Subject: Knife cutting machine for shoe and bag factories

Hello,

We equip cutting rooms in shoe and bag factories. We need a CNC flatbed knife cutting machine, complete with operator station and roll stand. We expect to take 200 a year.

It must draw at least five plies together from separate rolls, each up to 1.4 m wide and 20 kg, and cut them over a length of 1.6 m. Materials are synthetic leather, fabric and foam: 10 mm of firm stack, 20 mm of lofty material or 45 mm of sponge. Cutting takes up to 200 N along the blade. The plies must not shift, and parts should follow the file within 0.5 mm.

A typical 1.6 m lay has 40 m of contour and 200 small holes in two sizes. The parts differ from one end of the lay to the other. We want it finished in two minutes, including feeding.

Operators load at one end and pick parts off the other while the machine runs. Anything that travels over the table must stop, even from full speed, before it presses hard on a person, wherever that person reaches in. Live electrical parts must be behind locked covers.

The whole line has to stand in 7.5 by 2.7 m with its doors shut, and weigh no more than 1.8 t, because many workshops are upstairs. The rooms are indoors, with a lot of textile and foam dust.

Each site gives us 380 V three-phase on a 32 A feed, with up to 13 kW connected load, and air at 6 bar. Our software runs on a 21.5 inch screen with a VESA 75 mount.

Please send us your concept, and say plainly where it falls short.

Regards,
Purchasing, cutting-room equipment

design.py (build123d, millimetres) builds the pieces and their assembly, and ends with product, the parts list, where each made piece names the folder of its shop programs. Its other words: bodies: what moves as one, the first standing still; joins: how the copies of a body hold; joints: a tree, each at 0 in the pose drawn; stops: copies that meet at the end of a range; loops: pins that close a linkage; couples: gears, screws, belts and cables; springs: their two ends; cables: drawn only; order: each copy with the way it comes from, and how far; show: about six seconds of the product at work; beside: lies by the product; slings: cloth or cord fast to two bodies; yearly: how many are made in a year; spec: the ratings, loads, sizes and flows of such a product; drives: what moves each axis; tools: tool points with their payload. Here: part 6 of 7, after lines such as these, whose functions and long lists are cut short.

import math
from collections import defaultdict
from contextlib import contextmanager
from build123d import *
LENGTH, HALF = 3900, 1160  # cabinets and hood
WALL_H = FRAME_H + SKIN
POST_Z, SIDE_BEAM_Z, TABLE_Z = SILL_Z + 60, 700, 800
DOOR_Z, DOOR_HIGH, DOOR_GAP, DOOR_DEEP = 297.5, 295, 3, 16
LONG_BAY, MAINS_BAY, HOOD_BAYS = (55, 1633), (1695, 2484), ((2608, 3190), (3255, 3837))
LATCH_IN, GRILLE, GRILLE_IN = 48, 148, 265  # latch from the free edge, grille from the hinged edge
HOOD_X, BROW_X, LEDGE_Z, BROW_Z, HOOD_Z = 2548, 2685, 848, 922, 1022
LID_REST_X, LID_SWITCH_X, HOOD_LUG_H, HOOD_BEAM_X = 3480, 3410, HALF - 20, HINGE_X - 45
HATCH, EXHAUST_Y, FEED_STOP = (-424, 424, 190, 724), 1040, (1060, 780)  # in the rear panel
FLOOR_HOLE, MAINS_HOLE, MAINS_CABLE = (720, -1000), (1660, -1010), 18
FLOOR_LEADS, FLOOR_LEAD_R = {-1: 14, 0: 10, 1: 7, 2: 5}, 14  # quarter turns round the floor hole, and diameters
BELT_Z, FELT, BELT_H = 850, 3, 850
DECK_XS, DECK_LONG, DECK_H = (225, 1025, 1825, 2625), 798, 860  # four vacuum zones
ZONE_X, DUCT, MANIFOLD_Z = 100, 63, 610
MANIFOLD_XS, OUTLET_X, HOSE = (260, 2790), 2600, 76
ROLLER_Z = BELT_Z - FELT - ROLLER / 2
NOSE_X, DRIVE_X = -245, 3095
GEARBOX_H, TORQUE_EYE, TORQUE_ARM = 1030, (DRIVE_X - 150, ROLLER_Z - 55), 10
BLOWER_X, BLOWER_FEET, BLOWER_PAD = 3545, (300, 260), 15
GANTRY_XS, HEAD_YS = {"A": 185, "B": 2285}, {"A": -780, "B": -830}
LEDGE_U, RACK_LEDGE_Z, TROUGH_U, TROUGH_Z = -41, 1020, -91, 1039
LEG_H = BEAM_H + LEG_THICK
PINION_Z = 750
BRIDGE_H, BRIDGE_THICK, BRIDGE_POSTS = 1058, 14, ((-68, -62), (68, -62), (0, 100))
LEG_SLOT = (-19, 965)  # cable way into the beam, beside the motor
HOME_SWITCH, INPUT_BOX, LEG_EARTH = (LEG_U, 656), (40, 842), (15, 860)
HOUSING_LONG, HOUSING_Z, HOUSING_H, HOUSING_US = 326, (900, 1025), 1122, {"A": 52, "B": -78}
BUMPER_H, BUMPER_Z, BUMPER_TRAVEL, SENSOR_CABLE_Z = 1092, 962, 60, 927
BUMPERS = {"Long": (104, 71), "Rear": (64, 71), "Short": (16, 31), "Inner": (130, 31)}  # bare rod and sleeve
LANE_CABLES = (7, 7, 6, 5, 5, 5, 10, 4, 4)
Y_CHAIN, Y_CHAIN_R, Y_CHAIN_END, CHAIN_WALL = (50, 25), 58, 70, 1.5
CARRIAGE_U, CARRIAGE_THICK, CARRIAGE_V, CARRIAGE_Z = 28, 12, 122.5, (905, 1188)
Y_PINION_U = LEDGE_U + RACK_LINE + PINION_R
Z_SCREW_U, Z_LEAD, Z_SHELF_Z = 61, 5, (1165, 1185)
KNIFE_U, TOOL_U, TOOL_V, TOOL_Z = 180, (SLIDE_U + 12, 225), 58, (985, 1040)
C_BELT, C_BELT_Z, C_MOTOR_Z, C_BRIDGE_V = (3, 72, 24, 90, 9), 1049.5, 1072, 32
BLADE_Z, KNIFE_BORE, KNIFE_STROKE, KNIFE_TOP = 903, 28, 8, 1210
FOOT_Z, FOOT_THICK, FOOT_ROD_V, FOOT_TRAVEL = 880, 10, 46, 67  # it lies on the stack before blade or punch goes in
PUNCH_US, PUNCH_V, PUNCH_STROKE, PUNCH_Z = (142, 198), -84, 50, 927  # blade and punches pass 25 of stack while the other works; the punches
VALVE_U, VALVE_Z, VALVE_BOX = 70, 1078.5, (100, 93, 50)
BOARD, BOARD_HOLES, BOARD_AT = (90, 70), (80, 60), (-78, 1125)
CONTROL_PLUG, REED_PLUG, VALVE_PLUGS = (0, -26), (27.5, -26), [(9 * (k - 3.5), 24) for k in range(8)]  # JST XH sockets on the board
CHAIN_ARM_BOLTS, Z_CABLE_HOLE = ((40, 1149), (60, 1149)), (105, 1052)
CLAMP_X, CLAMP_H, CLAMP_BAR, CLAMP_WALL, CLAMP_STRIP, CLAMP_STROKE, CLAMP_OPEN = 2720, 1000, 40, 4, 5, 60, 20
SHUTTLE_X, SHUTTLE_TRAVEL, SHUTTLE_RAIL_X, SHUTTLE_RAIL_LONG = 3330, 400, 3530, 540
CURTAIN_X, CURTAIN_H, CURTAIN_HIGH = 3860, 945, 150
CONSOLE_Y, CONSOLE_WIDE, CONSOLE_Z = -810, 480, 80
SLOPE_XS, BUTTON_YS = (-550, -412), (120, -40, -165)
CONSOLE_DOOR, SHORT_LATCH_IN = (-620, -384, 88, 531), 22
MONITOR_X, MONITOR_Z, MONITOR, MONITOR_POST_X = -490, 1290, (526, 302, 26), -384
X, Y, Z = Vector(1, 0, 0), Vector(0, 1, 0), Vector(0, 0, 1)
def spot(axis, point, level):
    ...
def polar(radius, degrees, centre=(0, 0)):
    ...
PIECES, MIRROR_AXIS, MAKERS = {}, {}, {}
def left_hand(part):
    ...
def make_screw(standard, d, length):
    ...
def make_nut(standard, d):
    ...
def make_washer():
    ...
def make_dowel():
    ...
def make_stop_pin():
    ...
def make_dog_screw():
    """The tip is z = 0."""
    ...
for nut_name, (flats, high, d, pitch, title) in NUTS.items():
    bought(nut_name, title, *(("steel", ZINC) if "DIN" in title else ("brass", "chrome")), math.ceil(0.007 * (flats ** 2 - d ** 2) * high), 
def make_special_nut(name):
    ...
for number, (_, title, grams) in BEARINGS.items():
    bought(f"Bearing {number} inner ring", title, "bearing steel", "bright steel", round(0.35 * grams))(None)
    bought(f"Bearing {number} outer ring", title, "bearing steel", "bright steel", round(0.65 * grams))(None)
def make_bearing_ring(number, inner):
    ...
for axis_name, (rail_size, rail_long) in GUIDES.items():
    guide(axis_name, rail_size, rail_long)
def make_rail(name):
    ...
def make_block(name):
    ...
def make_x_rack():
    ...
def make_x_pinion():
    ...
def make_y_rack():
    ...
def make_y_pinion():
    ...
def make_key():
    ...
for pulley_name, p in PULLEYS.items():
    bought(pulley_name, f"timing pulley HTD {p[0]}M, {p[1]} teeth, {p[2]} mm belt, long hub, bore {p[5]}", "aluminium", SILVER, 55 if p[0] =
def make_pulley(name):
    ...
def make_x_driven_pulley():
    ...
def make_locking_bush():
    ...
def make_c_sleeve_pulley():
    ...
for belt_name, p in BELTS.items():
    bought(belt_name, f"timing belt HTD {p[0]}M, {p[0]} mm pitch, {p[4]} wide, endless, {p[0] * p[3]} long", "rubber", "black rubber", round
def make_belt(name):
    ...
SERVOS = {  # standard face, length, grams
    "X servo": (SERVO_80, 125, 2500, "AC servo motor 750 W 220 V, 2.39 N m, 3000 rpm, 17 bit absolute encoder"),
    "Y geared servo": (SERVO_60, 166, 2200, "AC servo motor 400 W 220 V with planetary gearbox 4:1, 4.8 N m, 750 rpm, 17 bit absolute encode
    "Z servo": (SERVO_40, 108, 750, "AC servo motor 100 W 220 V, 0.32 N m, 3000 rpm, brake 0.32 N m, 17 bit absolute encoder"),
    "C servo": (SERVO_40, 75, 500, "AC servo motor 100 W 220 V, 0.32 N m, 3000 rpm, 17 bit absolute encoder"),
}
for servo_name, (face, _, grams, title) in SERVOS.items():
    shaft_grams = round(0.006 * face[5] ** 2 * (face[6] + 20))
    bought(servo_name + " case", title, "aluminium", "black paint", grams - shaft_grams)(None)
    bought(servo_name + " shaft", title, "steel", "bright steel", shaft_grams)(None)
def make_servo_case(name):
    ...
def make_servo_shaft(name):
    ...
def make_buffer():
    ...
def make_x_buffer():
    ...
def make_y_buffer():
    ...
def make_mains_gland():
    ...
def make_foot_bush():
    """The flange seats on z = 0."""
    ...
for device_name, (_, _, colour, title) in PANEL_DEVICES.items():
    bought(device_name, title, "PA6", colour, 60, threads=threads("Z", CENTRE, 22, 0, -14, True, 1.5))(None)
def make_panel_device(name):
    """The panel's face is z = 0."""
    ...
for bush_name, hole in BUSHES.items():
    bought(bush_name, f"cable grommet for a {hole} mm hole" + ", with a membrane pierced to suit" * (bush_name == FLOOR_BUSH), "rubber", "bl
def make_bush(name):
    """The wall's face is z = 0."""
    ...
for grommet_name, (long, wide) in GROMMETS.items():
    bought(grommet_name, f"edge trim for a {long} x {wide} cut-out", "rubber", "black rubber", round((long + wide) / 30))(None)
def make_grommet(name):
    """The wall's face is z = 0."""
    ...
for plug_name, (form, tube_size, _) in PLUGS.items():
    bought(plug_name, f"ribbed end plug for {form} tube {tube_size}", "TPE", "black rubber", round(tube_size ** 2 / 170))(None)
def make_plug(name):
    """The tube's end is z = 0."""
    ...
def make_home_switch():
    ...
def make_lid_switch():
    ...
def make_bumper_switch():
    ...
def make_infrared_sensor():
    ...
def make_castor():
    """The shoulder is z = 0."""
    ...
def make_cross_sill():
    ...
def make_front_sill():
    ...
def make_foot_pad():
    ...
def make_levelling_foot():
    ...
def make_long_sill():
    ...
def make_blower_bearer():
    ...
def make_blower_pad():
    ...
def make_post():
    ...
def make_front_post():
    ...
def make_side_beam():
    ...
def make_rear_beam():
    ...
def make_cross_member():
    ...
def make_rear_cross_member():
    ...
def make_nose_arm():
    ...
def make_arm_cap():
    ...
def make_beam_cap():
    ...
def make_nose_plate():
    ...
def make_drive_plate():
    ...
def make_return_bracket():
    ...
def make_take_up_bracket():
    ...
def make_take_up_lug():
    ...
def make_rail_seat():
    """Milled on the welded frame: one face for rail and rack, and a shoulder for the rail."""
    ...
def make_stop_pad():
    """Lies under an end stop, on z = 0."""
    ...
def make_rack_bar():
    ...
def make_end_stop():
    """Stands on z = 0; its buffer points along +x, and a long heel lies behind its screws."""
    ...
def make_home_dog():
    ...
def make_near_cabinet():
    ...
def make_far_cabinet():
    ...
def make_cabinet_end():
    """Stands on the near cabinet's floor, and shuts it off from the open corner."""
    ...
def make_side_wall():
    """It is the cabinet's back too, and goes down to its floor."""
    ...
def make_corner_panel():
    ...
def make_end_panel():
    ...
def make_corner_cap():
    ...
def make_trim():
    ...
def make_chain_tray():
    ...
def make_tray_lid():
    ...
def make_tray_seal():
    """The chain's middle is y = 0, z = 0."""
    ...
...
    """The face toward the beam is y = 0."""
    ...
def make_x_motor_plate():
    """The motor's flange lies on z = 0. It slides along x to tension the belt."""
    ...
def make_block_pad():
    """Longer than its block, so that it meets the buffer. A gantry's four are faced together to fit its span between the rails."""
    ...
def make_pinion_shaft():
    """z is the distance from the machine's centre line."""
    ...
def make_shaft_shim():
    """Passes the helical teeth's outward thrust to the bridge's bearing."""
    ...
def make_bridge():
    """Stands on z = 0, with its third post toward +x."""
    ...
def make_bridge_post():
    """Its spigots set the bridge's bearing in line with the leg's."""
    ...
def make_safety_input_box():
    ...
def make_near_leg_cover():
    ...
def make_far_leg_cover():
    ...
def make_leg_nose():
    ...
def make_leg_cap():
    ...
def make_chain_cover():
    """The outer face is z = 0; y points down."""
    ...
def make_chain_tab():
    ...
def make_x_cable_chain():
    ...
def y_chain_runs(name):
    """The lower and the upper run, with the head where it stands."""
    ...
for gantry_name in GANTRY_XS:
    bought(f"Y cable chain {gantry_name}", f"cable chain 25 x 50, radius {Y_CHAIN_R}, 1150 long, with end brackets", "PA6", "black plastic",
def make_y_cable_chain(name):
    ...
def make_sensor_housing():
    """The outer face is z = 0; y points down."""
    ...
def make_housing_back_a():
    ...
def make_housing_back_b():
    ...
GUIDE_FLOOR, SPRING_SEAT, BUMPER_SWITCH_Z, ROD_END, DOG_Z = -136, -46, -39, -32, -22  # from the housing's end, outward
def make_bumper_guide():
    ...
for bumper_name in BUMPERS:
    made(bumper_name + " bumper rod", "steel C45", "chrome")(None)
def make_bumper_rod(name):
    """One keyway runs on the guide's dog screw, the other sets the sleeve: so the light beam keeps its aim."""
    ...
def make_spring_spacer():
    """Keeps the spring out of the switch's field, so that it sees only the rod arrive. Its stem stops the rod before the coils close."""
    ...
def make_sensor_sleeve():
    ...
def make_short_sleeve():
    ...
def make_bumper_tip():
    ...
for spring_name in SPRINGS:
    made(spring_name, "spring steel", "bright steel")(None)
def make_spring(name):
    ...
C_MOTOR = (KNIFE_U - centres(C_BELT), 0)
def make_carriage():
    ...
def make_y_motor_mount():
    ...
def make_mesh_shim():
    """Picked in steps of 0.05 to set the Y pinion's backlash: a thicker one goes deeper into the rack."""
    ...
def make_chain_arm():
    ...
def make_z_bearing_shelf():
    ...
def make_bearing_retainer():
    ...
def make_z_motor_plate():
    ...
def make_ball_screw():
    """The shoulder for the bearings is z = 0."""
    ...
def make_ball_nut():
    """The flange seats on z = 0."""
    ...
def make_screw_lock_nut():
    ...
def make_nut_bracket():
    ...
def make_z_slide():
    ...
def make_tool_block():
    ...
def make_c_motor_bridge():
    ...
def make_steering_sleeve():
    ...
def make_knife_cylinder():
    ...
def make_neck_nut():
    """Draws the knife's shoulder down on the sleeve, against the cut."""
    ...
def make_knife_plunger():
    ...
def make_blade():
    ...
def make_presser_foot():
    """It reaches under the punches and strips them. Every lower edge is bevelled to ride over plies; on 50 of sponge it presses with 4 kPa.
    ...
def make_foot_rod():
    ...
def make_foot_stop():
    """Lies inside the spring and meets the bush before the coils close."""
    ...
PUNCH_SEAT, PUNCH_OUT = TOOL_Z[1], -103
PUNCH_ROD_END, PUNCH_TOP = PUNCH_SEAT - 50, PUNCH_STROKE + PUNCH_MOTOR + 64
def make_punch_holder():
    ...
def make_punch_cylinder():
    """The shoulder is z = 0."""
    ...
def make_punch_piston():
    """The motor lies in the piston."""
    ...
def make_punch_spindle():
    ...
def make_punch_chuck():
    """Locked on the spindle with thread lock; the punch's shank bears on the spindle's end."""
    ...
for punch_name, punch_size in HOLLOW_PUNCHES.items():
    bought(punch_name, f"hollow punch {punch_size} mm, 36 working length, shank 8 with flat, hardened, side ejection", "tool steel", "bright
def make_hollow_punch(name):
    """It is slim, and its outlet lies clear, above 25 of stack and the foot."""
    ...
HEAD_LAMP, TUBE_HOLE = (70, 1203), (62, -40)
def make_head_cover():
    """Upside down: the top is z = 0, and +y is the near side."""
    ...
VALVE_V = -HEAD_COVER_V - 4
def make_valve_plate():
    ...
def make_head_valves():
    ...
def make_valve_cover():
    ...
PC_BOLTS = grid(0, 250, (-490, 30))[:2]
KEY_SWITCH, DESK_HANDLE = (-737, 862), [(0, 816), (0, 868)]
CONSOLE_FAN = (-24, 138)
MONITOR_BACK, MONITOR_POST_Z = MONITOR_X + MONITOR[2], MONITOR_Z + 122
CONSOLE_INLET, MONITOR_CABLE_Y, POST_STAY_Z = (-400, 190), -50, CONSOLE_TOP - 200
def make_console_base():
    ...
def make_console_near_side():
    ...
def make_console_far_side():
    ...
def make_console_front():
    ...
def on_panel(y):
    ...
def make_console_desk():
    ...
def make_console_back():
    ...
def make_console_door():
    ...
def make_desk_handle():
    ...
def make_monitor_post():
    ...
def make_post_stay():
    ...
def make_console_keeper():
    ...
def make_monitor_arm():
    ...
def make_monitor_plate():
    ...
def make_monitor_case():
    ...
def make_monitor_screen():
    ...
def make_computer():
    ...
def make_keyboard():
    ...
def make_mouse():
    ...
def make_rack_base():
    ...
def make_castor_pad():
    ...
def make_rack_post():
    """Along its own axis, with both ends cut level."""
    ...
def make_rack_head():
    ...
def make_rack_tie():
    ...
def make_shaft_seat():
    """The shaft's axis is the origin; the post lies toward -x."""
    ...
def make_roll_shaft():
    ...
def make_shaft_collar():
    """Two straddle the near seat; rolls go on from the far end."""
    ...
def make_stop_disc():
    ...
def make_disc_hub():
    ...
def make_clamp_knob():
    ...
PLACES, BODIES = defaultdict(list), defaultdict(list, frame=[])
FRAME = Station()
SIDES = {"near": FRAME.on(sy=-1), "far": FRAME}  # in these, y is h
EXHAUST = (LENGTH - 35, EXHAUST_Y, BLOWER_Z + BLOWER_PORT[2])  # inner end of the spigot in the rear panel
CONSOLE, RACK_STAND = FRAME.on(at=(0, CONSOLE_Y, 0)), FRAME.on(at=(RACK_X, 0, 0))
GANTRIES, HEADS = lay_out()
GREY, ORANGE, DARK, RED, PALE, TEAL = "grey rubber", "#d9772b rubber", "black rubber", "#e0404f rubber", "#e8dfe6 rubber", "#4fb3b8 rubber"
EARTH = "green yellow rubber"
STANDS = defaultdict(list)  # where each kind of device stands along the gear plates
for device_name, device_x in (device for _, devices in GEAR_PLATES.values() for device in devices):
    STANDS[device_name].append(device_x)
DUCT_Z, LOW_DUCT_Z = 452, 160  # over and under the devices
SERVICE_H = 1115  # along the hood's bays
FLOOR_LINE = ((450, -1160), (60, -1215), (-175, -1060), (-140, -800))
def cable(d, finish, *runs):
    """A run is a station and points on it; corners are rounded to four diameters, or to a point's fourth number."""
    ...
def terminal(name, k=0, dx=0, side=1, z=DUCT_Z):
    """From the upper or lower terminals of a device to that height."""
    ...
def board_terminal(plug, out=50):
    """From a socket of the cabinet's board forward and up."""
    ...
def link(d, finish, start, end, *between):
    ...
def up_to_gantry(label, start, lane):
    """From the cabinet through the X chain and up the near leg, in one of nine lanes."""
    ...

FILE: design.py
def into_beam(z, sy=-1):
    """From the top of a leg through the slot in its plate."""
    return [(LEG_SLOT[0], sy * (BRIDGE_H + 12), HOUSING_Z[0] - 8), (LEG_SLOT[0], sy * (BRIDGE_H + 12), z), (LEG_SLOT[0], sy * 840, z)]


def wire_head(label, k):
    gantry, head = GANTRIES[label], HEADS[label]
    slide, loop, top = head.on("Z " + label), y_chain_runs(label)[0] + Y_CHAIN_R, Y_CHAIN_Z + Y_CHAIN_R
    slot_u, slot_v = TUBE_HOLE
    island = VALVE_Z + 32

    def feed(finish, start, lane, *runs):
        u, z = TROUGH_U + 17 - 8 * (lane - 2), LEG_SLOT[1] + 32 - 9 * lane
        way = (gantry, *into_beam(z), (u, -600, z), (u, BEAM_SLOT[0] + 50, z), (u, BEAM_SLOT[0] + 90, Y_CHAIN_Z - Y_CHAIN_R), (u, 40, Y_CHAIN_Z - Y_CHAIN_R))
        on_head = (head, (u, loop - HEAD_YS[label], Y_CHAIN_Z - Y_CHAIN_R, Y_CHAIN_R), (u, loop - HEAD_YS[label], top, Y_CHAIN_R))
        cable(LANE_CABLES[lane], finish, *up_to_gantry(label, start, lane), way, on_head, *[(station, *[(u if p[0] is None else p[0], *p[1:]) for p in points]) for station, *points in runs])

    def over_carriage(dv, high, du=0):
        return [(-45, slot_v + dv, CARRIAGE_Z[1] + 16 - du), (slot_u + du, slot_v + dv, CARRIAGE_Z[1] + 16 - du), (slot_u + du, slot_v + dv, high)]

    def from_board(plug, out):
        return [(u, BOARD_AT[0] + head.sx * plug[1], BOARD_AT[1] + plug[0]) for u in (CARRIAGE_U - 14, out)]

    feed(ORANGE, terminal("Servo drive 400 W", k), 2, (head, (None, 35, top), (None, 0, 1220), (Y_PINION_U - 30, 0, 1220)))
    feed(ORANGE, terminal("Servo drive 100 W", 2 * k), 3, (head, (None, 45, top), (None, 45, 1105), (-10, Z_CABLE_HOLE[0], 1095), (-10, *Z_CABLE_HOLE), (Z_SCREW_U, *Z_CABLE_HOLE), (Z_SCREW_U, Z_CABLE_HOLE[0], CARRIAGE_Z[1] - SERVOS["Z servo"][1])))
    feed(GREY, terminal("Motion controller", dx=20 + 12 * k), 4, (head, (None, BOARD_AT[0], top), *from_board(CONTROL_PLUG, -30)[::-1]))
    feed(DARK, terminal("Servo drive 100 W", 2 * k + 1), 5, (head, (None, slot_v + 2, top), *over_carriage(2, 1262)), (slide, (C_MOTOR[0], 15, 1262), (C_MOTOR[0], 15, C_MOTOR_Z + SERVOS["C servo"][1])))
    feed(PALE, terminal("Air regulator", dx=-22 + 13 * k), 6, (head, (None, slot_v - 10, top), *over_carriage(-10, 1275), (106, VALVE_V - 8, 1275), (106, VALVE_V - 8, island)))
    for n in range(3):
        cable(2.5, DARK, (head, *from_board(VALVE_PLUGS[n], 4 * n - 62), *over_carriage(2.6 * n - 2, 1252, 9), (107 - 4 * n, VALVE_V - 41, 1235), (107 - 4 * n, VALVE_V - 41, island)))
    cable(3, DARK, (head, *from_board(VALVE_PLUGS[3], -48), (-45, -65, 1215), (HEAD_LAMP[0] - 30, -65, 1215), (HEAD_LAMP[0] - 30, -90, HEAD_LAMP[1]), (HEAD_LAMP[0] - 7, -90, HEAD_LAMP[1])))
    cable(8, RED, (head, (92, VALVE_V - 8, island), (92, VALVE_V - 8, 1285, 40)), (slide, (KNIFE_U, 0, 1285, 40), (KNIFE_U, 0, KNIFE_TOP + 28)))
    for n, u in enumerate(PUNCH_US):
        port, high, v = PUNCH_SEAT + 9, 1225 + 105 * n, VALVE_V - 33 + 8 * n
        cable(6, (PALE, RED)[n], (head, (100, v, island), (100, v, high, 48)), (slide, (u, PUNCH_V - 50, high, 48), (u, PUNCH_V - 50, port), (u, PUNCH_V - 28, port)))  # lifts
        cable(6, PALE, (head, (66, v, island), (66, v - 8, 1245 + 20 * n, 36)), (slide, (u, PUNCH_V, 1245 + 20 * n, 36), (u, PUNCH_V, PUNCH_SEAT + PUNCH_TOP + 14)))  # strikes and spins
        reed = PUNCH_SEAT + PUNCH_TOP - 37
        cable(3, DARK, (head, *from_board((REED_PLUG[0] + 4 * n - 2, REED_PLUG[1]), -40 - 4 * n), *over_carriage(4 + 3.5 * n, 1250, -7)), (slide, (u, PUNCH_V + 30, 1250), (u, PUNCH_V + 30, reed), (u, PUNCH_V + 13, reed)))


def wire_gantry(label, k):
    gantry, socket_h, socket_z = GANTRIES[label], MOTOR_H - SERVOS["X servo"][1], X_MOTOR[1] + 32
    for lane, sy in enumerate((-1, 1)):
        z = socket_z - 9 * lane
        cable(LANE_CABLES[lane], ORANGE, *up_to_gantry(label, terminal("Servo drive 750 W", 2 * k + lane), lane), (gantry, *into_beam(z), (X_MOTOR[0], sy * 840, z), (X_MOTOR[0], sy * socket_h, z)))

    def port(n, sy):
        return [(INPUT_BOX[0], sy * (LEG_H + 18), INPUT_BOX[1] - 30 + 12 * n), (INPUT_BOX[0], sy * (LEG_H + 36), INPUT_BOX[1] - 30 + 12 * n)]

    earth = up_to_gantry(label, [(EARTH_X + 6 * k - 3, -GEAR_H - 4, z) for z in (DOOR_Z + 40, DUCT_Z)], 8)
    cable(LANE_CABLES[8], EARTH, *earth, (gantry, spot("Y", LEG_EARTH, -BRIDGE_H - 20), spot("Y", LEG_EARTH, -LEG_H - 4)))
    trunk = up_to_gantry(label, terminal("Safety controller", dx=-4 + 8 * k), 7)
    cable(LANE_CABLES[7], GREY, *trunk, (gantry, *port(0, -1)[::-1]))
    cable(4, GREY, (gantry, *port(1, -1), *into_beam(LEG_SLOT[1] - 32), *into_beam(LEG_SLOT[1] - 32, 1)[::-1], *port(1, 1)[::-1]))
    cable(3, GREY, (gantry, *port(2, -1), (INPUT_BOX[0] + 12, -BRIDGE_H - 24, PINION_Z), (INPUT_BOX[0] + 12, -BRIDGE_H - 24, HOME_SWITCH[1] + 8), (HOME_SWITCH[0], -BRIDGE_H - 12, HOME_SWITCH[1]), (HOME_SWITCH[0], -WALL_H - 72, HOME_SWITCH[1])))
    for sy in (-1, 1):
        ends = [HOUSING_US[label] + way * HOUSING_LONG / 2 for way in (-1, 1)]
        for n, u in enumerate((ends[0] - BUMPER_SWITCH_Z, ends[1] + BUMPER_SWITCH_Z)):
            cable(3, GREY, (gantry, *port(3 + n, sy), (INPUT_BOX[0] - 14 * n, sy * (LEG_H + 36), 1012), (u, sy * BUMPER_H, 1012), (u, sy * BUMPER_H, BUMPER_Z + 28.6)))
        bare, sleeve = BUMPERS["Long" if label == "A" else "Rear"]
        rod, u, h = gantry.on(f"outer bumper {label} {'near' if sy < 0 else 'far'}"), ends[0] - bare - sleeve / 2, sy * (BUMPER_H + 36)
        inside = [(INPUT_BOX[0] - 8, sy * (LEG_H + 36), SENSOR_CABLE_Z), (ends[0] + 25, sy * BUMPER_H, SENSOR_CABLE_Z), (ends[0] - 20, sy * BUMPER_H, SENSOR_CABLE_Z)]
        cable(3, DARK, (gantry, *port(5, sy), *inside), (rod, (u, h, SENSOR_CABLE_Z), (u, h, BUMPER_Z), (u, sy * (BUMPER_H + 24), BUMPER_Z)))
    wire_head(label, k)


def through_cheek(dy, dz):
    """From the cabinet into the hood's near bay."""
    return [(HOOD_X - 110, dy - CHEEK_H, CHEEK_Z + 22 + dz / 2), (HOOD_X - 40, dy - CHEEK_H, CHEEK_Z + dz), (HOOD_X + 60, dy - CHEEK_H, CHEEK_Z + dz)]


def from_door(d, finish, k, start, x, end):
    """Along a near door to its hinges, and into the cabinet in a loop that lets the door swing."""
    on_door = (FRAME.on(f"near door {k}"), *start, (x, 25 - HALF, 425), (x, 25 - HALF, 300))
    cable(d, finish, on_door, (FRAME, (x, 70 - HALF, 300), (x, 70 - HALF, 425), *end[::-1]))


def wire_cabinet():
    below, door = dict(side=-1, z=LOW_DUCT_Z), FRAME.on("near door 3")
    supply = terminal("Main switch", side=-1, z=280)
    link(MAINS_CABLE, DARK, [(MAINS_HOLE[0], 1700, MAINS_CABLE / 2), (*MAINS_HOLE, MAINS_CABLE / 2, 70), (*MAINS_HOLE, 200)], supply)
    link(16, DARK, terminal("Main switch", dx=-10, z=475), terminal("Breaker", dx=25, z=475))
    link(16, DARK, terminal("Breaker", dx=-25, side=-1, z=135), terminal("Line filter", dx=15, side=-1, z=135))
    link(16, DARK, terminal("Line filter", dx=-10), terminal("Branch breakers"))
    link(14, DARK, terminal("Branch breakers", dx=55, side=-1, z=120), terminal("Blower inverter", dx=20, side=-1, z=120))
    link(11, DARK, terminal("Branch breakers", **below), terminal("Contactor", 1, dx=8, **below), (1980, -1090, LOW_DUCT_Z), (1450, -1090, LOW_DUCT_Z))
    link(11, DARK, terminal("Contactor", 1, dx=10, z=400), terminal("Contactor", dx=-10, z=400))
    link(7, DARK, terminal("Branch breakers", dx=-65, z=485), terminal("Power supply", dx=30, z=485), (1930, -995, 485), (410, -995, 485))
    drives = [(name, k) for name in ("Servo drive 100 W", "Servo drive 400 W", "Servo drive 750 W") for k in reversed(range(len(STANDS[name])))]
    for phase in range(3):
        low = dict(side=-1, z=LOW_DUCT_Z + 10 - 10 * phase)
        starts = [terminal("Contactor", dx=9 * phase - 4, **low)] + [terminal(*a, dx=-10, **low) for a in drives[phase::3]]
        for start, b in zip(starts, drives[phase::3]):
            link(8, DARK, start, terminal(*b, dx=10, **low))
    for a, b in zip([("Safety controller", 0)] + drives, drives):  # 24 V and safe torque off
        link(5, GREY, terminal(*a, dx=-3, side=-1, z=183), terminal(*b, dx=3, side=-1, z=183))
    network = [("Motion controller", 0)] + drives[::-1]
    for a, b in zip(network, network[1:]):
        link(4, "#6a4aa8 rubber", terminal(*a, dx=11, z=415), terminal(*b, dx=-11, z=415))
    link(8, DARK, terminal("Power supply", dx=30, side=-1, z=150), terminal("Fuse block", side=-1, z=150))
    for name, dx, z in (("Motion controller", -15, 135), ("Safety controller", 15, 125)):
        link(5, GREY, terminal("Fuse block", dx=dx, side=-1, z=z), terminal(name, dx=-15, side=-1, z=z))
    for k in range(2):
        link(4, GREY, terminal("Safety controller", dx=16 - 5 * k, side=-1, z=200 - 8 * k), terminal("Contactor", k, dx=-14, side=-1, z=200 - 8 * k))
    link(4, GREY, terminal("Motion controller", dx=-50, z=430), terminal("Blower inverter", dx=40, z=430))
    link(6, GREY, terminal("Motion controller", dx=-30, z=425), board_terminal(CONTROL_PLUG, 75))
    for n in range(4):
        link(3, GREY, board_terminal(VALVE_PLUGS[4 + n]), terminal("Feeder valves", dx=-38 + 5 * n, z=425))
    link(4, GREY, terminal("Safety controller", dx=8, z=418), terminal("Air regulator", dx=5, z=418))
    link(4, GREY, terminal("Safety controller", dx=-8, z=424), terminal("Blower inverter", dx=25, z=424))
    link(4, GREY, terminal("Safety controller", dx=4, z=408), terminal("Motion controller", dx=55, z=408))
    link(5, EARTH, terminal("Main switch", dx=-16, side=-1, z=DOOR_Z), [(EARTH_X, -GEAR_H - out, DOOR_Z) for out in (11, 55)])
    on_door = [(sum(MAINS_BAY) / 2 + DOOR_EARTH[0], out - HALF, DOOR_Z + DOOR_EARTH[1]) for out in (TONGUE_Z + 4, 60)]
    cable(4, EARTH, (door, *on_door), (FRAME, (EARTH_X, 100 - HALF, 170), *[(EARTH_X, -GEAR_H - out, DOOR_Z - 34) for out in (60, 6)]))
    for n, bolt in enumerate((gear_bolts("Drive")[3], gear_bolts("Mains")[0])):
        way = [(EARTH_X, -GEAR_H - out, DOOR_Z + 24 - 48 * n) for out in (6, 30)]
        link(4, EARTH, way, [(bolt[0], -GEAR_H - out, bolt[1]) for out in (8, 30)])
    link(6, PALE, terminal("Air regulator", dx=20, z=410), terminal("Feeder valves", dx=-15, z=410))
    for k, edge, way in zip((1, 2), LONG_BAY, (1, -1)):
        x = edge + way * (DOOR_GAP + GRILLE_IN)
        from_door(3, DARK, k, [(x, 25 - HALF, DOOR_Z + 60), (x, 25 - HALF, 425)], edge + 25 * way, terminal("Fuse block", dx=10 * k - 15, z=425))
    stop = (STOP_BUTTON_X, 32 - HALF, DOOR_Z - DOOR_STOP_BUTTON[1] + 7)
    from_door(4, GREY, 1, [stop, (*stop[:2], 420)], LONG_BAY[0] + 35, terminal("Safety controller", z=420))


def wire_hood():
    def guard(k, sy, *points):
        """From the safety controller along one of the hood's bays."""
        h, z = sy * (SERVICE_H - 15), CHEEK_Z + 30 + 6 * k
        way = [(HOOD_X + 150 + 6 * k, h, z), (points[0][0], h, z)]
        cable(4, GREY, (FRAME, *terminal("Safety controller", dx=8 * k - 16, z=434 + 3 * k), *through_cheek(5 * k - 8, 3), *way, *points))

    for m, sy in enumerate((-1, 1)):
        h, z = sy * FEED_STOP[0], FEED_STOP[1]
        guard(m, sy, (LENGTH - 80, h, z), (LENGTH - 42, h, z))
        guard(m + 2, sy, *[(CURTAIN_X - dx, sy * (CURTAIN_H + out), TABLE_Z + 15) for dx, out in ((25, 155), (0, 55), (0, 15))])
        x, h, z = CLAMP_X - 23.5, sy * (SERVICE_H - 10), CYLINDER_TOP - 40
        reeds = lambda n: [*board_terminal((REED_PLUG[0] + 3 * n - 4.5, REED_PLUG[1]), 75), *through_cheek(6 * n - 9, 26)]
        cable(3, GREY, (FRAME, *reeds(m), (x - 30, h, CHEEK_Z + 20), (x - 30, h, z), (x - 30, sy * CLAMP_H, z), (x, sy * CLAMP_H, z)))
        x, h = SHUTTLE_X + 23.5, sy * (SERVICE_H - 7)
        hanging = (FRAME.on("shuttle"), (x + 20, h, CHEEK_Z + 130, 90), (x + 20, h, z), (x + 20, sy * CLAMP_H, z), (x, sy * CLAMP_H, z))
        cable(3, GREY, (FRAME, *reeds(m + 2), (HOOD_X + 100, h, CHEEK_Z - 20), (3800, h, CHEEK_Z - 20, 75), (3800, h, CHEEK_Z + 130, 75)), hanging)
    guard(4, -1, *[(LID_SWITCH_X, -HOOD_LUG_H, z) for z in (CHEEK_Z + 90, LID_Z - 52)])
    x, z = ACTUATOR_MOTOR_END - 20, ACTUATOR_Z + ACTUATOR_MOTOR_Z
    link(6, ORANGE, terminal("Servo drive 400 W", 2), [(x, -30, z), (x, -300, z), (x, -820, 680), (x, -CHEEK_H, CHEEK_Z - 30)], *through_cheek(14, -20))
    motor = (DRIVE_X + 44, -GEARBOX_H - 44)
    link(7, ORANGE, terminal("Servo drive 750 W", 4), [(*motor, ROLLER_Z - 240), (*motor, CHEEK_Z + 15)], *through_cheek(0, 15))
    link(12, DARK, terminal("Blower inverter", z=470), [(BLOWER_X - 60, 10, BLOWER_Z + 392), (BLOWER_X - 200, 10, BLOWER_Z + 392), (BLOWER_X - 200, -700, BLOWER_Z + 392)], *through_cheek(-20, 0), (BLOWER_X - 200, -20 - CHEEK_H, CHEEK_Z))
    for k, x in enumerate(DECK_XS):
        turn, y, z = 2660 + 8 * k, -300 + 8 * k, MANIFOLD_Z + 50
        link(4, GREY, board_terminal(VALVE_PLUGS[k]), [(x + ZONE_X, -130, TABLE_Z - 60), (x + ZONE_X, y + 60, TABLE_Z - 60), (x + ZONE_X, y, z)], *through_cheek(20, -9 + 6 * k), (turn, 20 - CHEEK_H, z), (turn, y, z))
    for n in range(2):  # both sides of each piston
        z, tube = CYLINDER_TOP - 9 - n * (CYLINDER_LONG - 18), lambda m: [*terminal("Feeder valves", dx=8 * m, z=425), *through_cheek(7 * m - 14, -12 - 8 * n)]
        for m, sy in enumerate((-1, 1)):
            y, across = sy * (SERVICE_H + 10 * n), HOOD_X + 110 + 10 * n
            cable(6, PALE, (FRAME, *tube(m), (across, y, CHEEK_Z - 20), (CLAMP_X, y, CHEEK_Z + 100), (CLAMP_X, y, z), (CLAMP_X, sy * (CLAMP_H + 36), z)))
            hanging = (FRAME.on("shuttle"), (SHUTTLE_X, y, CHEEK_Z + 130, 90), (SHUTTLE_X, y, z + CLAMP_STRIP), (SHUTTLE_X, sy * (CLAMP_H + 36), z + CLAMP_STRIP))
            cable(6, PALE, (FRAME, *tube(m + 2), (across + 20, y, CHEEK_Z - 20), (3800, y, CHEEK_Z - 20, 75), (3800, y, CHEEK_Z + 130, 75)), hanging)
    # The hoses are pushed over their spigots and held by worm clips
    x, y, z = BLOWER_X - BLOWER_PORT[0] + FILTER_INLET[0], BLOWER_PORT[1] + FILTER_INLET[1], EXHAUST[2] - FILTER_AXIS[1]
    cable(HOSE, "dark grey rubber", (FRAME, (OUTLET_X, MANIFOLD[0] / 2 + 70, MANIFOLD_Z), (OUTLET_X, 1050, MANIFOLD_Z), (x - 235, 1050, z), (x - 235, y, z), (x, y, z)))
    cable(HOSE, "dark grey rubber", (FRAME, *[(BLOWER_X + BLOWER_PORT[0], y, EXHAUST[2]) for y in (BLOWER_PORT[1] + 480, EXHAUST_Y)], EXHAUST))


def wire_console():
    def over_floor(d, k):
        """Out of the cabinet's bottom and round its corner."""
        x, y = polar(FLOOR_LEAD_R, -90 * k, FLOOR_HOLE)
        return [(x, y, LOW_DUCT_Z), (x, y, d / 2), *[(px + 8 * k, py - 13 * k, d / 2, 200) for px, py in FLOOR_LINE]]

    computer, base = (PC_BOLTS[0][0] + 90, CONSOLE_Y + 30), (CONSOLE_INLET[0], CONSOLE_Y + CONSOLE_INLET[1])
    cable(14, RED, (FRAME, *terminal("Air regulator", side=-1, z=LOW_DUCT_Z), *over_floor(14, -1), (900, 1700, 7)))
    rise = lambda k: [(base[0] + 200, base[1] + 10 - 10 * k, 5), (base[0], base[1] + 10 - 10 * k, 5), (base[0], base[1] + 10 - 10 * k, CONSOLE_Z + 40)]
    cable(10, TEAL, (FRAME, *terminal("Motion controller", dx=40, side=-1, z=LOW_DUCT_Z), *over_floor(10, 0), *rise(0), (*computer, CONSOLE_Z + 130), (computer[0] - 40, computer[1], CONSOLE_Z + 130), (computer[0] - 40, computer[1], CONSOLE_Z + 70)))
    cable(5, DARK, (FRAME, *terminal("Fuse block", dx=8, side=-1, z=LOW_DUCT_Z), *over_floor(5, 2), *rise(2), (computer[0], computer[1] + 50, CONSOLE_Z + 120), (computer[0] - 40, computer[1] + 50, CONSOLE_Z + 120), (computer[0] - 40, computer[1] + 50, CONSOLE_Z + 70)))
    contacts = [on_panel(CONSOLE_Y + y).from_local_coords((0, 0, -42)) for y in BUTTON_YS] + [Vector(KEY_SWITCH[0], CONSOLE_Y - CONSOLE_WIDE / 2 + 42, KEY_SWITCH[1])]
    behind = [p - on_panel(0).z_dir * 40 for p in contacts[:3]] + [contacts[3] + Y * 40]
    cable(7, GREY, (FRAME, *terminal("Safety controller", dx=5, side=-1, z=LOW_DUCT_Z), *over_floor(7, 1), *rise(1), (*base, 800), tuple(behind[0]), tuple(contacts[0])))
    for k in range(3):
        cable(4, GREY, (FRAME, tuple(contacts[k]), tuple(behind[k]), *([(-560, CONSOLE_Y - 165, 850)] if k == 2 else []), tuple(behind[k + 1]), tuple(contacts[k + 1])))
    fan_x, fan_z = sum(CONSOLE_DOOR[:2]) / 2 - CONSOLE_FAN[0], sum(CONSOLE_DOOR[2:]) / 2 - CONSOLE_FAN[1]
    on_door = (CONSOLE.on("console door 1"), (fan_x, 39 - CONSOLE_WIDE / 2, fan_z), (fan_x, -185, fan_z), (CONSOLE_DOOR[1] - 20, -185, fan_z + 120))
    cable(3, DARK, on_door, (CONSOLE, (fan_x, -130, CONSOLE_Z + 35), (fan_x, -82, CONSOLE_Z + 35)))
    cable(6, DARK, (CONSOLE, (MONITOR_BACK, -90, MONITOR_Z - 90), (MONITOR_POST_X, MONITOR_CABLE_Y, MONITOR_Z - 110), (MONITOR_POST_X, MONITOR_CABLE_Y, 300), (computer[0] - 40, -20, 220), (computer[0] - 40, -20, CONSOLE_Z + 70)))


for gantry_index, gantry_name in enumerate(GANTRIES):
    wire_gantry(gantry_name, gantry_index)
wire_cabinet()
wire_hood()
wire_console()


def copies(name, shape):
    return [place * shape for place in PLACES[name]]


PUNCHES, SPINDLES = ([f"{name} {label}{k}" for label in GANTRIES for k in (1, 2)] for name in ("punch", "spindle"))
PUNCH_DEPTH, CUT_DEPTH = BELT_Z - PUNCH_Z + PUNCH_STROKE, BELT_Z - BLADE_Z + KNIFE_STROKE  # the tools just reach the belt
FOOT_LIFT = BELT_Z - FOOT_Z - CUT_DEPTH

if __name__ == "__main__":
    assembly = Compound(children=[
        *copies("Front sill", make_front_sill()),  # Front sill
        *copies("Cross sill", make_cross_sill()),  # Cross sill
        *copies("Long sill", make_long_sill()),  # Long sill
        *copies("Front post left", left_hand(make_front_post())),  # Front post left
        *copies("Post", make_post()),  # Post
        *copies("Side beam", make_side_beam()),  # Side beam
        *copies("Rear beam", make_rear_beam()),  # Rear beam
        *copies("Nose arm", make_nose_arm()),  # Nose arm
        *copies("Arm cap", make_arm_cap()),  # Arm cap
        *copies("Beam cap", make_beam_cap()),  # Beam cap
        *copies("Nose plate", make_nose_plate()),  # Nose plate
        *copies("Return bracket", make_return_bracket()),  # Return bracket
        *copies("Take-up bracket", make_take_up_bracket()),  # Take-up bracket
        *copies("Take-up lug", make_take_up_lug()),  # Take-up lug
        *copies("Drive plate", make_drive_plate()),  # Drive plate
        *copies("Clamp shelf", make_clamp_shelf()),  # Clamp shelf
        *copies("Rail seat left", left_hand(make_rail_seat())),  # Rail seat left
        *copies("Stop pad", make_stop_pad()),  # Stop pad
        *copies("Front post right", make_front_post()),  # Front post right
        *copies("Rail seat right", make_rail_seat()),  # Rail seat right
        *copies("Blower bearer", make_blower_bearer()),  # Blower bearer
        *copies("Blower pad", make_blower_pad()),  # Blower pad
        *copies("Rear cross member", make_rear_cross_member()),  # Rear cross member
        *copies("Table post", make_table_post()),  # Table post
        *copies("Cross member", make_cross_member()),  # Cross member
        *copies("Manifold", make_manifold()),  # Manifold
        *copies("Manifold lid", make_manifold_lid()),  # Manifold lid
        *copies("Zone spigot", make_zone_spigot()),  # Zone spigot
        *copies("Hose spigot", make_hose_spigot()),  # Hose spigot
        *copies("Manifold hanger", make_manifold_hanger()),  # Manifold hanger
        *copies("Side wall", make_side_wall()),  # Side wall
        *copies("Corner cap", make_corner_cap()),  # Corner cap
        *copies("Corner panel", make_corner_panel()),  # Corner panel
        *copies("Panel lug", make_panel_lug()),  # Panel lug
        *copies("Rear panel", make_rear_panel()),  # Rear panel
        *copies("Gear rail", make_gear_rail()),  # Gear rail
        *copies("Earth boss", make_earth_boss()),  # Earth boss
        *copies("Home dog", make_home_dog()),  # Home dog
        *copies("Near cabinet", make_near_cabinet()),  # Near cabinet
        *copies("Chain anchor", make_chain_anchor()),  # Chain anchor
        *copies("Cabinet end", make_cabinet_end()),  # Cabinet end
        *copies("Hood cheek", make_hood_cheek()),  # Hood cheek
        *copies("Hood side", make_hood_side()),  # Hood side
        *copies("Door keeper", make_door_keeper()),  # Door keeper
        *copies("Entry cheek", make_entry_cheek()),  # Entry cheek
        *copies("Hood lug", make_hood_lug()),  # Hood lug
        *copies("Strut pad", make_strut_pad()),  # Strut pad
        *copies("Switch lug", make_switch_lug()),  # Switch lug
        *copies("Trim", make_trim()),  # Trim
        *copies("Entry bracket", make_entry_bracket()),  # Entry bracket
        *copies("Foot pad", make_foot_pad()),  # Foot pad
        *copies("Far cabinet", make_far_cabinet()),  # Far cabinet
        *copies("Entry bar", make_entry_bar()),  # Entry bar
        *copies("Chain tray", make_chain_tray()),  # Chain tray
        *copies("Levelling foot", make_levelling_foot()),  # Levelling foot
        *copies("Nut M16", make_nut("ISO4032", 16)),  # Nut M16
        *copies("Button screw M4x8", make_screw("ISO7380", 4, 8)),  # Button screw M4x8
        *copies("X block", make_block("X")),  # X block
        *copies("X rail", make_rail("X")),  # X rail
        *copies("Cap screw M5x16", make_screw("ISO4762", 5, 16)),  # Cap screw M5x16
        *copies("Rack bar", make_rack_bar()),  # Rack bar
        *copies("X rack", make_x_rack()),  # X rack
        *copies("Cap screw M5x40", make_screw("ISO4762", 5, 40)),  # Cap screw M5x40
        *copies("End stop", make_end_stop()),  # End stop
        *copies("X buffer", make_x_buffer()),  # X buffer
        *copies("Y buffer", make_y_buffer()),  # Y buffer
        *copies("Buffer", make_buffer()),  # Buffer
        *copies("Cap screw M6x65", make_screw("ISO4762", 6, 65)),  # Cap screw M6x65
        *copies("Blower mount", make_blower_mount()),  # Blower mount
        *copies("Blower", make_blower()),  # Blower
        *copies("Vacuum filter", make_vacuum_filter()),  # Vacuum filter
        *copies("Silencer", make_silencer()),  # Silencer
        *copies("Hexagon bolt M8x16 with thread lock", make_screw("ISO4017", 8, 16)),  # Hexagon bolt M8x16 with thread lock
        *copies("Return roller axle", make_roller_axle("Return roller")),  # Return roller axle
        *copies("Return roller shell", make_roller_shell("Return roller")),  # Return roller shell

        *copies("Hexagon bolt M10x25", make_screw("ISO4017", 10, 25)),  # Hexagon bolt M10x25
        *copies("Hexagon bolt M12x120", make_screw("ISO4017", 12, 120)),  # Hexagon bolt M12x120
        *copies("Roller tube", make_roller_tube()),  # Roller tube
        *copies("Roller stub", make_roller_stub()),  # Roller stub
        *copies("Roller disc", make_roller_disc()),  # Roller disc
        *copies("Roller lagging", make_roller_lagging()),  # Roller lagging
        *copies("Flange bearing housing", make_flange_bearing_housing()),  # Flange bearing housing
        *copies("Flange bearing ring", make_flange_bearing_ring()),  # Flange bearing ring
        *copies("Set screw M6x6 with thread lock", make_screw("ISO4026", 6, 6)),  # Set screw M6x6 with thread lock
        *copies("Washer M12", make_washer()),  # Washer M12
        *copies("Hexagon bolt M12x30", make_screw("ISO4017", 12, 30)),  # Hexagon bolt M12x30
        *copies("Drive stub", make_drive_stub()),  # Drive stub
        *copies("Key 8x7x50", make_drive_key()),  # Key 8x7x50
        *copies("Feed gearbox case", make_feed_gearbox_case()),  # Feed gearbox case
        *copies("Feed gearbox output", make_feed_gearbox_output()),  # Feed gearbox output
        *copies("Torque arm", make_torque_arm()),  # Torque arm
        *copies("Torque bush", make_torque_bush()),  # Torque bush
        *copies("Cap screw M8x25 with thread lock", make_screw("ISO4762", 8, 25)),  # Cap screw M8x25 with thread lock
        *copies("Set screw M6x8 with thread lock", make_screw("ISO4026", 6, 8)),  # Set screw M6x8 with thread lock
        *copies("Torque spacer", make_torque_spacer()),  # Torque spacer
        *copies("Cap screw M8x70 with thread lock", make_screw("ISO4762", 8, 70)),  # Cap screw M8x70 with thread lock
        *copies("Deck jack", make_deck_jack()),  # Deck jack
        *copies("Jack nut M10", make_special_nut("Jack nut M10")),  # Jack nut M10
        *copies("Zone valve", make_zone_valve()),  # Zone valve
        *copies("Set screw M6x10", make_screw("ISO4026", 6, 10)),  # Set screw M6x10
        *copies("Deck pan", make_deck_pan()),  # Deck pan
        *copies("Deck spigot", make_deck_spigot()),  # Deck spigot
        *copies("Deck rib", make_deck_rib()),  # Deck rib
        *copies("Deck skin", make_deck_skin()),  # Deck skin
        *copies("Countersunk screw M5x55", make_screw("ISO10642", 5, 55)),  # Countersunk screw M5x55
        *copies("Cutting belt", make_cutting_belt()),  # Cutting belt
        *copies("Nose standoff", make_nose_standoff()),  # Nose standoff
        *copies("Nose cover", make_nose_cover()),  # Nose cover
        *copies("Nose rim", make_nose_rim()),  # Nose rim
        *copies("Button screw M6x12", make_screw("ISO7380", 6, 12)),  # Button screw M6x12
        *copies("Clamp cylinder body", make_clamp_cylinder_body()),  # Clamp cylinder body
        *copies("Clamp cylinder rod", make_clamp_cylinder_rod()),  # Clamp cylinder rod
        *copies("Cap screw M6x20", make_screw("ISO4762", 6, 20)),  # Cap screw M6x20
        *copies("Rod extension", make_rod_extension()),  # Rod extension
        *copies("Clamp bar", make_clamp_bar()),  # Clamp bar
        *copies("Clamp strip", make_clamp_strip()),  # Clamp strip
        *copies("Clamp bar plug", make_plug("Clamp bar plug")),  # Clamp bar plug
        *copies("Cap screw M8x40 with thread lock", make_screw("ISO4762", 8, 40)),  # Cap screw M8x40 with thread lock
        *copies("Shuttle rail", make_rail("Shuttle")),  # Shuttle rail
        *copies("Shuttle block", make_block("Shuttle")),  # Shuttle block
        *copies("Shuttle actuator body", make_shuttle_actuator_body()),  # Shuttle actuator body
        *copies("Shuttle actuator slider", make_shuttle_actuator_slider()),  # Shuttle actuator slider
        *copies("Cap screw M5x50", make_screw("ISO4762", 5, 50)),  # Cap screw M5x50
        *copies("Shuttle bar", make_shuttle_bar()),  # Shuttle bar
        *copies("Cap screw M5x20 with thread lock", make_screw("ISO4762", 5, 20)),  # Cap screw M5x20 with thread lock
        *copies("Jaw pad", make_jaw_pad()),  # Jaw pad
        *copies("Countersunk screw M6x30 with thread lock", make_screw("ISO10642", 6, 30)),  # Countersunk screw M6x30 with thread lock
        *copies("Light curtain", make_light_curtain()),  # Light curtain
        *copies("Cap screw M5x10", make_screw("ISO4762", 5, 10)),  # Cap screw M5x10
        *copies("Emergency stop", make_panel_device("Emergency stop")),  # Emergency stop
        *copies("Panel nut", make_special_nut("Panel nut")),  # Panel nut
        *copies("Feed table", make_feed_table()),  # Feed table
        *copies("Countersunk screw M4x12", make_screw("ISO10642", 4, 12)),  # Countersunk screw M4x12
        *copies("Entry roller axle", make_roller_axle("Entry roller")),  # Entry roller axle
        *copies("Entry roller shell", make_roller_shell("Entry roller")),  # Entry roller shell
        *copies("Entry knob", make_entry_knob()),  # Entry knob
        *copies("Block pad", make_block_pad()),  # Block pad
        *copies("Leg plate left", left_hand(make_leg_plate())),  # Leg plate left
        *copies("Dowel 5x20", make_dowel()),  # Dowel 5x20
        *copies("Bearing 6003 outer ring", make_bearing_ring("6003", inner=False)),  # Bearing 6003 outer ring
        *copies("Bearing 6003 inner ring", make_bearing_ring("6003", inner=True)),  # Bearing 6003 inner ring
        *copies("Pinion shaft", make_pinion_shaft()),  # Pinion shaft
        *copies("Key 5x5x14", make_key()),  # Key 5x5x14
        *copies("X pinion", make_x_pinion()),  # X pinion
        *copies("Safety input box", make_safety_input_box()),  # Safety input box
        *copies("Cap screw M4x12 with thread lock", make_screw("ISO4762", 4, 12)),  # Cap screw M4x12 with thread lock
        *copies("Home switch", make_home_switch()),  # Home switch
        *copies("Sensor nut M12", make_special_nut("Sensor nut M12")),  # Sensor nut M12
        *copies("Cap screw M5x10 with thread lock", make_screw("ISO4762", 5, 10)),  # Cap screw M5x10 with thread lock
        *copies("Cap screw M5x30 with thread lock", make_screw("ISO4762", 5, 30)),  # Cap screw M5x30 with thread lock
        *copies("Beam right", make_beam()),  # Beam right
        *copies("Y block", make_block("Y")),  # Y block
        *copies("Y rail", make_rail("Y")),  # Y rail
        *copies("Cap screw M4x16 with thread lock", make_screw("ISO4762", 4, 16)),  # Cap screw M4x16 with thread lock
        *copies("Y rack", make_y_rack()),  # Y rack
        *copies("Leg plate right", make_leg_plate()),  # Leg plate right
        *copies("X servo case", make_servo_case("X servo")),  # X servo case
        *copies("X servo shaft", make_servo_shaft("X servo")),  # X servo shaft
        *copies("X motor pulley", make_pulley("X motor pulley")),  # X motor pulley
        *copies("Set screw M5x6 with thread lock", make_screw("ISO4026", 5, 6)),  # Set screw M5x6 with thread lock
        *copies("X motor plate", make_x_motor_plate()),  # X motor plate
        *copies("Cap screw M6x16 with thread lock", make_screw("ISO4762", 6, 16)),  # Cap screw M6x16 with thread lock
        *copies("X driven pulley", make_x_driven_pulley()),  # X driven pulley
        *copies("Locking bush", make_locking_bush()),  # Locking bush
        *copies("X belt", make_belt("X belt")),  # X belt
        *copies("Bridge post", make_bridge_post()),  # Bridge post
        *copies("Shaft shim", make_shaft_shim()),  # Shaft shim
        *copies("Bridge", make_bridge()),  # Bridge
        *copies("Cap screw M6x60 with thread lock", make_screw("ISO4762", 6, 60)),  # Cap screw M6x60 with thread lock
        *copies("Near leg cover right", make_near_leg_cover()),  # Near leg cover right
        *copies("Leg nose", make_leg_nose()),  # Leg nose
        *copies("Leg cap", make_leg_cap()),  # Leg cap
        *copies("Chain tab", make_chain_tab()),  # Chain tab
        *copies("Chain cover right", make_chain_cover()),  # Chain cover right
        *copies("Leg grommet", make_grommet("Leg grommet")),  # Leg grommet
        *copies("Housing back A", make_housing_back_a()),  # Housing back A
        *copies("Sensor housing", make_sensor_housing()),  # Sensor housing
        *copies("Cable bush 7", make_bush("Cable bush 7")),  # Cable bush 7
        *copies("Bumper guide", make_bumper_guide()),  # Bumper guide
        *copies("Bumper spring", make_spring("Bumper spring")),  # Bumper spring
        *copies("Spring spacer", make_spring_spacer()),  # Spring spacer
        *copies("Long bumper rod", make_bumper_rod("Long")),  # Long bumper rod
        *copies("Dog screw M6x6", make_dog_screw()),  # Dog screw M6x6
        *copies("Sensor sleeve", make_sensor_sleeve()),  # Sensor sleeve
        *copies("Bumper tip", make_bumper_tip()),  # Bumper tip
        *copies("Infrared sensor", make_infrared_sensor()),  # Infrared sensor
        *copies("Bumper switch", make_bumper_switch()),  # Bumper switch
        *copies("Sensor nut M8", make_special_nut("Sensor nut M8")),  # Sensor nut M8
        *copies("Short bumper rod", make_bumper_rod("Short")),  # Short bumper rod
        *copies("Short sleeve", make_short_sleeve()),  # Short sleeve
        *copies("Button screw M4x10", make_screw("ISO7380", 4, 10)),  # Button screw M4x10
        *copies("Far leg cover", make_far_leg_cover()),  # Far leg cover
        *copies("Inner bumper rod", make_bumper_rod("Inner")),  # Inner bumper rod
        *copies("X cable chain", make_x_cable_chain()),  # X cable chain
        *copies("Carriage", make_carriage()),  # Carriage
        *copies("Dowel 8x24", make_stop_pin()),  # Dowel 8x24
        *copies("Chain arm", make_chain_arm()),  # Chain arm
        *copies("Board standoff", make_board_standoff()),  # Board standoff
        *copies("Valve board", make_valve_board()),  # Valve board
        *copies("Cap screw M3x6 with thread lock", make_screw("ISO4762", 3, 6)),  # Cap screw M3x6 with thread lock
        *copies("Z rail", make_rail("Z")),  # Z rail
        *copies("Z block", make_block("Z")),  # Z block
        *copies("Z bearing shelf", make_z_bearing_shelf()),  # Z bearing shelf
        *copies("Bearing 7000 outer ring", make_bearing_ring("7000", inner=False)),  # Bearing 7000 outer ring
        *copies("Bearing 7000 inner ring", make_bearing_ring("7000", inner=True)),  # Bearing 7000 inner ring
        *copies("Bearing retainer", make_bearing_retainer()),  # Bearing retainer
        *copies("Cap screw M4x10 with thread lock", make_screw("ISO4762", 4, 10)),  # Cap screw M4x10 with thread lock
        *copies("Ball screw", make_ball_screw()),  # Ball screw
        *copies("Ball nut", make_ball_nut()),  # Ball nut
        *copies("Screw lock nut", make_screw_lock_nut()),  # Screw lock nut
        *copies("Z pulley", make_pulley("Z pulley")),  # Z pulley
        *copies("Set screw M4x4 with thread lock", make_screw("ISO4026", 4, 4)),  # Set screw M4x4 with thread lock
        *copies("Nut bracket", make_nut_bracket()),  # Nut bracket
        *copies("Cap screw M4x20 with thread lock", make_screw("ISO4762", 4, 20)),  # Cap screw M4x20 with thread lock
        *copies("Mesh shim", make_mesh_shim()),  # Mesh shim
        *copies("Y motor mount", make_y_motor_mount()),  # Y motor mount
        *copies("Y geared servo case", make_servo_case("Y geared servo")),  # Y geared servo case
        *copies("Y geared servo shaft", make_servo_shaft("Y geared servo")),  # Y geared servo shaft
        *copies("Cap screw M5x16 with thread lock", make_screw("ISO4762", 5, 16)),  # Cap screw M5x16 with thread lock
        *copies("Y pinion", make_y_pinion()),  # Y pinion
        *copies("Tool block", make_tool_block()),  # Tool block
        *copies("Foot bush", make_foot_bush()),  # Foot bush
        *copies("Z slide", make_z_slide()),  # Z slide
        *copies("Cap screw M6x25 with thread lock", make_screw("ISO4762", 6, 25)),  # Cap screw M6x25 with thread lock
        *copies("Bearing 6810 outer ring", make_bearing_ring("6810", inner=False)),  # Bearing 6810 outer ring
        *copies("Bearing 6810 inner ring", make_bearing_ring("6810", inner=True)),  # Bearing 6810 inner ring
        *copies("Steering sleeve", make_steering_sleeve()),  # Steering sleeve
        *copies("C sleeve pulley", make_c_sleeve_pulley()),  # C sleeve pulley
        *copies("Set screw M4x6 with thread lock", make_screw("ISO4026", 4, 6)),  # Set screw M4x6 with thread lock
        *copies("C motor bridge", make_c_motor_bridge()),  # C motor bridge
        *copies("C servo case", make_servo_case("C servo")),  # C servo case
        *copies("C servo shaft", make_servo_shaft("C servo")),  # C servo shaft
        *copies("C motor pulley", make_pulley("C motor pulley")),  # C motor pulley
        *copies("Cap screw M5x40 with thread lock", make_screw("ISO4762", 5, 40)),  # Cap screw M5x40 with thread lock
        *copies("C belt", make_belt("C belt")),  # C belt
        *copies("Knife cylinder", make_knife_cylinder()),  # Knife cylinder
        *copies("Knife plunger", make_knife_plunger()),  # Knife plunger
        *copies("Blade", make_blade()),  # Blade
        *copies("Neck nut", make_neck_nut()),  # Neck nut
        *copies("Z motor plate", make_z_motor_plate()),  # Z motor plate
        *copies("Z servo case", make_servo_case("Z servo")),  # Z servo case
        *copies("Z servo shaft", make_servo_shaft("Z servo")),  # Z servo shaft
        *copies("Z belt", make_belt("Z belt")),  # Z belt
        *copies("Presser foot right", make_presser_foot()),  # Presser foot right
        *copies("Foot rod", make_foot_rod()),  # Foot rod
        *copies("Foot stop", make_foot_stop()),  # Foot stop
        *copies("Foot spring", make_spring("Foot spring")),  # Foot spring
        *copies("Lock nut M6", make_nut("ISO7040", 6)),  # Lock nut M6
        *copies("Punch holder", make_punch_holder()),  # Punch holder
        *copies("Punch cylinder", make_punch_cylinder()),  # Punch cylinder
        *copies("Punch piston", make_punch_piston()),  # Punch piston
        *copies("Punch spindle", make_punch_spindle()),  # Punch spindle
        *copies("Punch chuck", make_punch_chuck()),  # Punch chuck
        *copies("Hollow punch", make_hollow_punch("Hollow punch")),  # Hollow punch
        *copies("Small hollow punch", make_hollow_punch("Small hollow punch")),  # Small hollow punch
        *copies("Cap screw M6x55 with thread lock", make_screw("ISO4762", 6, 55)),  # Cap screw M6x55 with thread lock
        *copies("Y cable chain A", make_y_cable_chain("A")),  # Y cable chain A
        *copies("Head cover right", make_head_cover()),  # Head cover right
        *copies("Cable bush 40", make_bush("Cable bush 40")),  # Cable bush 40
        *copies("Head lamp", make_panel_device("Head lamp")),  # Head lamp
        *copies("Valve plate", make_valve_plate()),  # Valve plate
        *copies("Button screw M4x12", make_screw("ISO7380", 4, 12)),  # Button screw M4x12
        *copies("Head valves", make_head_valves()),  # Head valves
        *copies("Valve cover", make_valve_cover()),  # Valve cover
        *copies("Beam left", left_hand(make_beam())),  # Beam left
        *copies("Near leg cover left", left_hand(make_near_leg_cover())),  # Near leg cover left
        *copies("Chain cover left", left_hand(make_chain_cover())),  # Chain cover left
        *copies("Housing back B", make_housing_back_b()),  # Housing back B
        *copies("Rear bumper rod", make_bumper_rod("Rear")),  # Rear bumper rod
        *copies("Presser foot left", left_hand(make_presser_foot())),  # Presser foot left
        *copies("Y cable chain B", make_y_cable_chain("B")),  # Y cable chain B
        *copies("Head cover left", left_hand(make_head_cover())),  # Head cover left
        *copies("Cable bush 56", make_bush("Cable bush 56")),  # Cable bush 56
        *copies("Mains gland", make_mains_gland()),  # Mains gland
        *copies("Gland nut", make_special_nut("Gland nut")),  # Gland nut
        *copies("Tray grommet", make_grommet("Tray grommet")),  # Tray grommet
        *copies("Tray seal", make_tray_seal()),  # Tray seal
        *copies("Tray standoff", make_tray_standoff()),  # Tray standoff
        *copies("Tray lid", make_tray_lid()),  # Tray lid
        *copies("Cable bush 70", make_bush("Cable bush 70")),  # Cable bush 70
        *copies("Earth bar", make_earth_bar()),  # Earth bar
        *copies("Cap screw M6x16", make_screw("ISO4762", 6, 16)),  # Cap screw M6x16
        *copies("Drive gear plate", make_drive_gear_plate()),  # Drive gear plate
        *copies("Motion controller", make_device("Motion controller")),  # Motion controller
        *copies("Power supply", make_device("Power supply")),  # Power supply
        *copies("Fuse block", make_device("Fuse block")),  # Fuse block
        *copies("Servo drive 750 W", make_device("Servo drive 750 W")),  # Servo drive 750 W
        *copies("Servo drive 400 W", make_device("Servo drive 400 W")),  # Servo drive 400 W
        *copies("Servo drive 100 W", make_device("Servo drive 100 W")),  # Servo drive 100 W
        *copies("Safety controller", make_device("Safety controller")),  # Safety controller
        *copies("Contactor", make_device("Contactor")),  # Contactor
        *copies("Button screw M4x6", make_screw("ISO7380", 4, 6)),  # Button screw M4x6
        *copies("Cap screw M3x6", make_screw("ISO4762", 3, 6)),  # Cap screw M3x6
        *copies("Cap screw M6x12 with thread lock", make_screw("ISO4762", 6, 12)),  # Cap screw M6x12 with thread lock
        *copies("Mains gear plate", make_mains_gear_plate()),  # Mains gear plate
        *copies("Main switch", make_device("Main switch")),  # Main switch
        *copies("Breaker", make_device("Breaker")),  # Breaker
        *copies("Line filter", make_device("Line filter")),  # Line filter
        *copies("Branch breakers", make_device("Branch breakers")),  # Branch breakers
        *copies("Blower inverter", make_device("Blower inverter")),  # Blower inverter
        *copies("Air regulator", make_device("Air regulator")),  # Air regulator
        *copies("Feeder valves", make_device("Feeder valves")),  # Feeder valves
        *copies("Lid switch", make_lid_switch()),  # Lid switch
        *copies("Hood top", make_hood_top()),  # Hood top
        *copies("Hood beam", make_hood_beam()),  # Hood beam
        *copies("Lid hinge fixed leaf", make_lid_hinge_fixed_leaf()),  # Lid hinge fixed leaf
        *copies("Lid hinge moving leaf", make_lid_hinge_moving_leaf()),  # Lid hinge moving leaf
        *copies("Hood lid", make_hood_lid()),  # Hood lid
        *copies("Lid beam", make_lid_beam()),  # Lid beam
        *copies("Lid rib", make_lid_rib()),  # Lid rib
        *copies("Strut lug", make_strut_lug()),  # Strut lug
        *copies("Gas spring rod", make_gas_spring_rod()),  # Gas spring rod
        *copies("Gas spring tube", make_gas_spring_tube()),  # Gas spring tube
        *copies("Strut pin", make_strut_pin()),  # Strut pin
        *copies("Button screw M6x8", make_screw("ISO7380", 6, 8)),  # Button screw M6x8
        *copies("End panel", make_end_panel()),  # End panel
        *copies("Blower hatch", make_blower_hatch()),  # Blower hatch
        *copies("Access panel", make_access_panel()),  # Access panel
        *copies("Stop door", make_stop_door()),  # Stop door
        *copies("Hinge frame leaf", make_hinge_frame_leaf()),  # Hinge frame leaf
        *copies("Hinge door leaf", make_hinge_door_leaf()),  # Hinge door leaf
        *copies("Door boss", make_door_boss()),  # Door boss
        *copies("Filter grille", make_filter_grille()),  # Filter grille
        *copies("Filter mat", make_filter_mat()),  # Filter mat
        *copies("Cabinet fan", make_cabinet_fan()),  # Cabinet fan
        *copies("Cap screw M4x45", make_screw("ISO4762", 4, 45)),  # Cap screw M4x45
        *copies("Shoulder screw", make_shoulder_screw()),  # Shoulder screw
        *copies("Wave washer M8", make_wave_washer()),  # Wave washer M8
        *copies("Short tongue", make_short_tongue()),  # Short tongue
        *copies("Shim ring", make_shim_ring()),  # Shim ring
        *copies("Fan door", make_fan_door()),  # Fan door
        *copies("Latch body", make_latch_body()),  # Latch body
        *copies("Latch lever", make_latch_lever()),  # Latch lever
        *copies("Long tongue", make_long_tongue()),  # Long tongue
        *copies("Button screw M5x10 with thread lock", make_screw("ISO7380", 5, 10)),  # Button screw M5x10 with thread lock
        *copies("Isolator door", make_isolator_door()),  # Isolator door
        *copies("Cap screw M6x12", make_screw("ISO4762", 6, 12)),  # Cap screw M6x12
        *copies("Isolator", make_panel_device("Isolator")),  # Isolator
        *copies("Hood door", make_hood_door()),  # Hood door
        *copies("Blank door", make_blank_door()),  # Blank door
        *copies("Plain door", make_plain_door()),  # Plain door
        *copies("Console base", make_console_base()),  # Console base
        *copies("Console near side", make_console_near_side()),  # Console near side
        *copies("Console far side", make_console_far_side()),  # Console far side
        *copies("Console front", make_console_front()),  # Console front
        *copies("Console keeper", make_console_keeper()),  # Console keeper
        *copies("Console desk", make_console_desk()),  # Console desk
        *copies("Monitor post", make_monitor_post()),  # Monitor post
        *copies("Post stay", make_post_stay()),  # Post stay
        *copies("Monitor arm", make_monitor_arm()),  # Monitor arm
        *copies("Monitor plate", make_monitor_plate()),  # Monitor plate
        *copies("Console back", make_console_back()),  # Console back
        *copies("Desk handle", make_desk_handle()),  # Desk handle
        *copies("Start button", make_panel_device("Start button")),  # Start button
        *copies("Reset button", make_panel_device("Reset button")),  # Reset button
        *copies("Key switch", make_panel_device("Key switch")),  # Key switch
        *copies("Computer", make_computer()),  # Computer
        *copies("Cable bush 22", make_bush("Cable bush 22")),  # Cable bush 22
        *copies("Post plug", make_plug("Post plug")),  # Post plug
        *copies("Castor", make_castor()),  # Castor
        *copies("Console door", make_console_door()),  # Console door
        *copies("Monitor case", make_monitor_case()),  # Monitor case
        *copies("Monitor screen", make_monitor_screen()),  # Monitor screen
        *copies("Cap screw M4x12", make_screw("ISO4762", 4, 12)),  # Cap screw M4x12
        *copies("Keyboard", make_keyboard()),  # Keyboard
        *copies("Mouse", make_mouse()),  # Mouse
        *copies("Rack base", make_rack_base()),  # Rack base
        *copies("Castor pad", make_castor_pad()),  # Castor pad
        *copies("Rack post", make_rack_post()),  # Rack post
        *copies("Rack head", make_rack_head()),  # Rack head
        *copies("Shaft seat", make_shaft_seat()),  # Shaft seat
        *copies("Rack tie", make_rack_tie()),  # Rack tie
        *copies("Rack plug", make_plug("Rack plug")),  # Rack plug
        *copies("Roll shaft", make_roll_shaft()),  # Roll shaft
        *copies("Shaft collar", make_shaft_collar()),  # Shaft collar
        *copies("Disc hub", make_disc_hub()),  # Disc hub
        *copies("Stop disc", make_stop_disc()),  # Stop disc
        *copies("Clamp knob", make_clamp_knob()),  # Clamp knob
        *copies("Shaft plug", make_plug("Shaft plug")),  # Shaft plug
    ])

product = {
    "name": "Twin-gantry CNC flatbed knife cutting machine",
    "yearly": 200,
    "pieces": {name: PIECES[name] for name in PLACES},
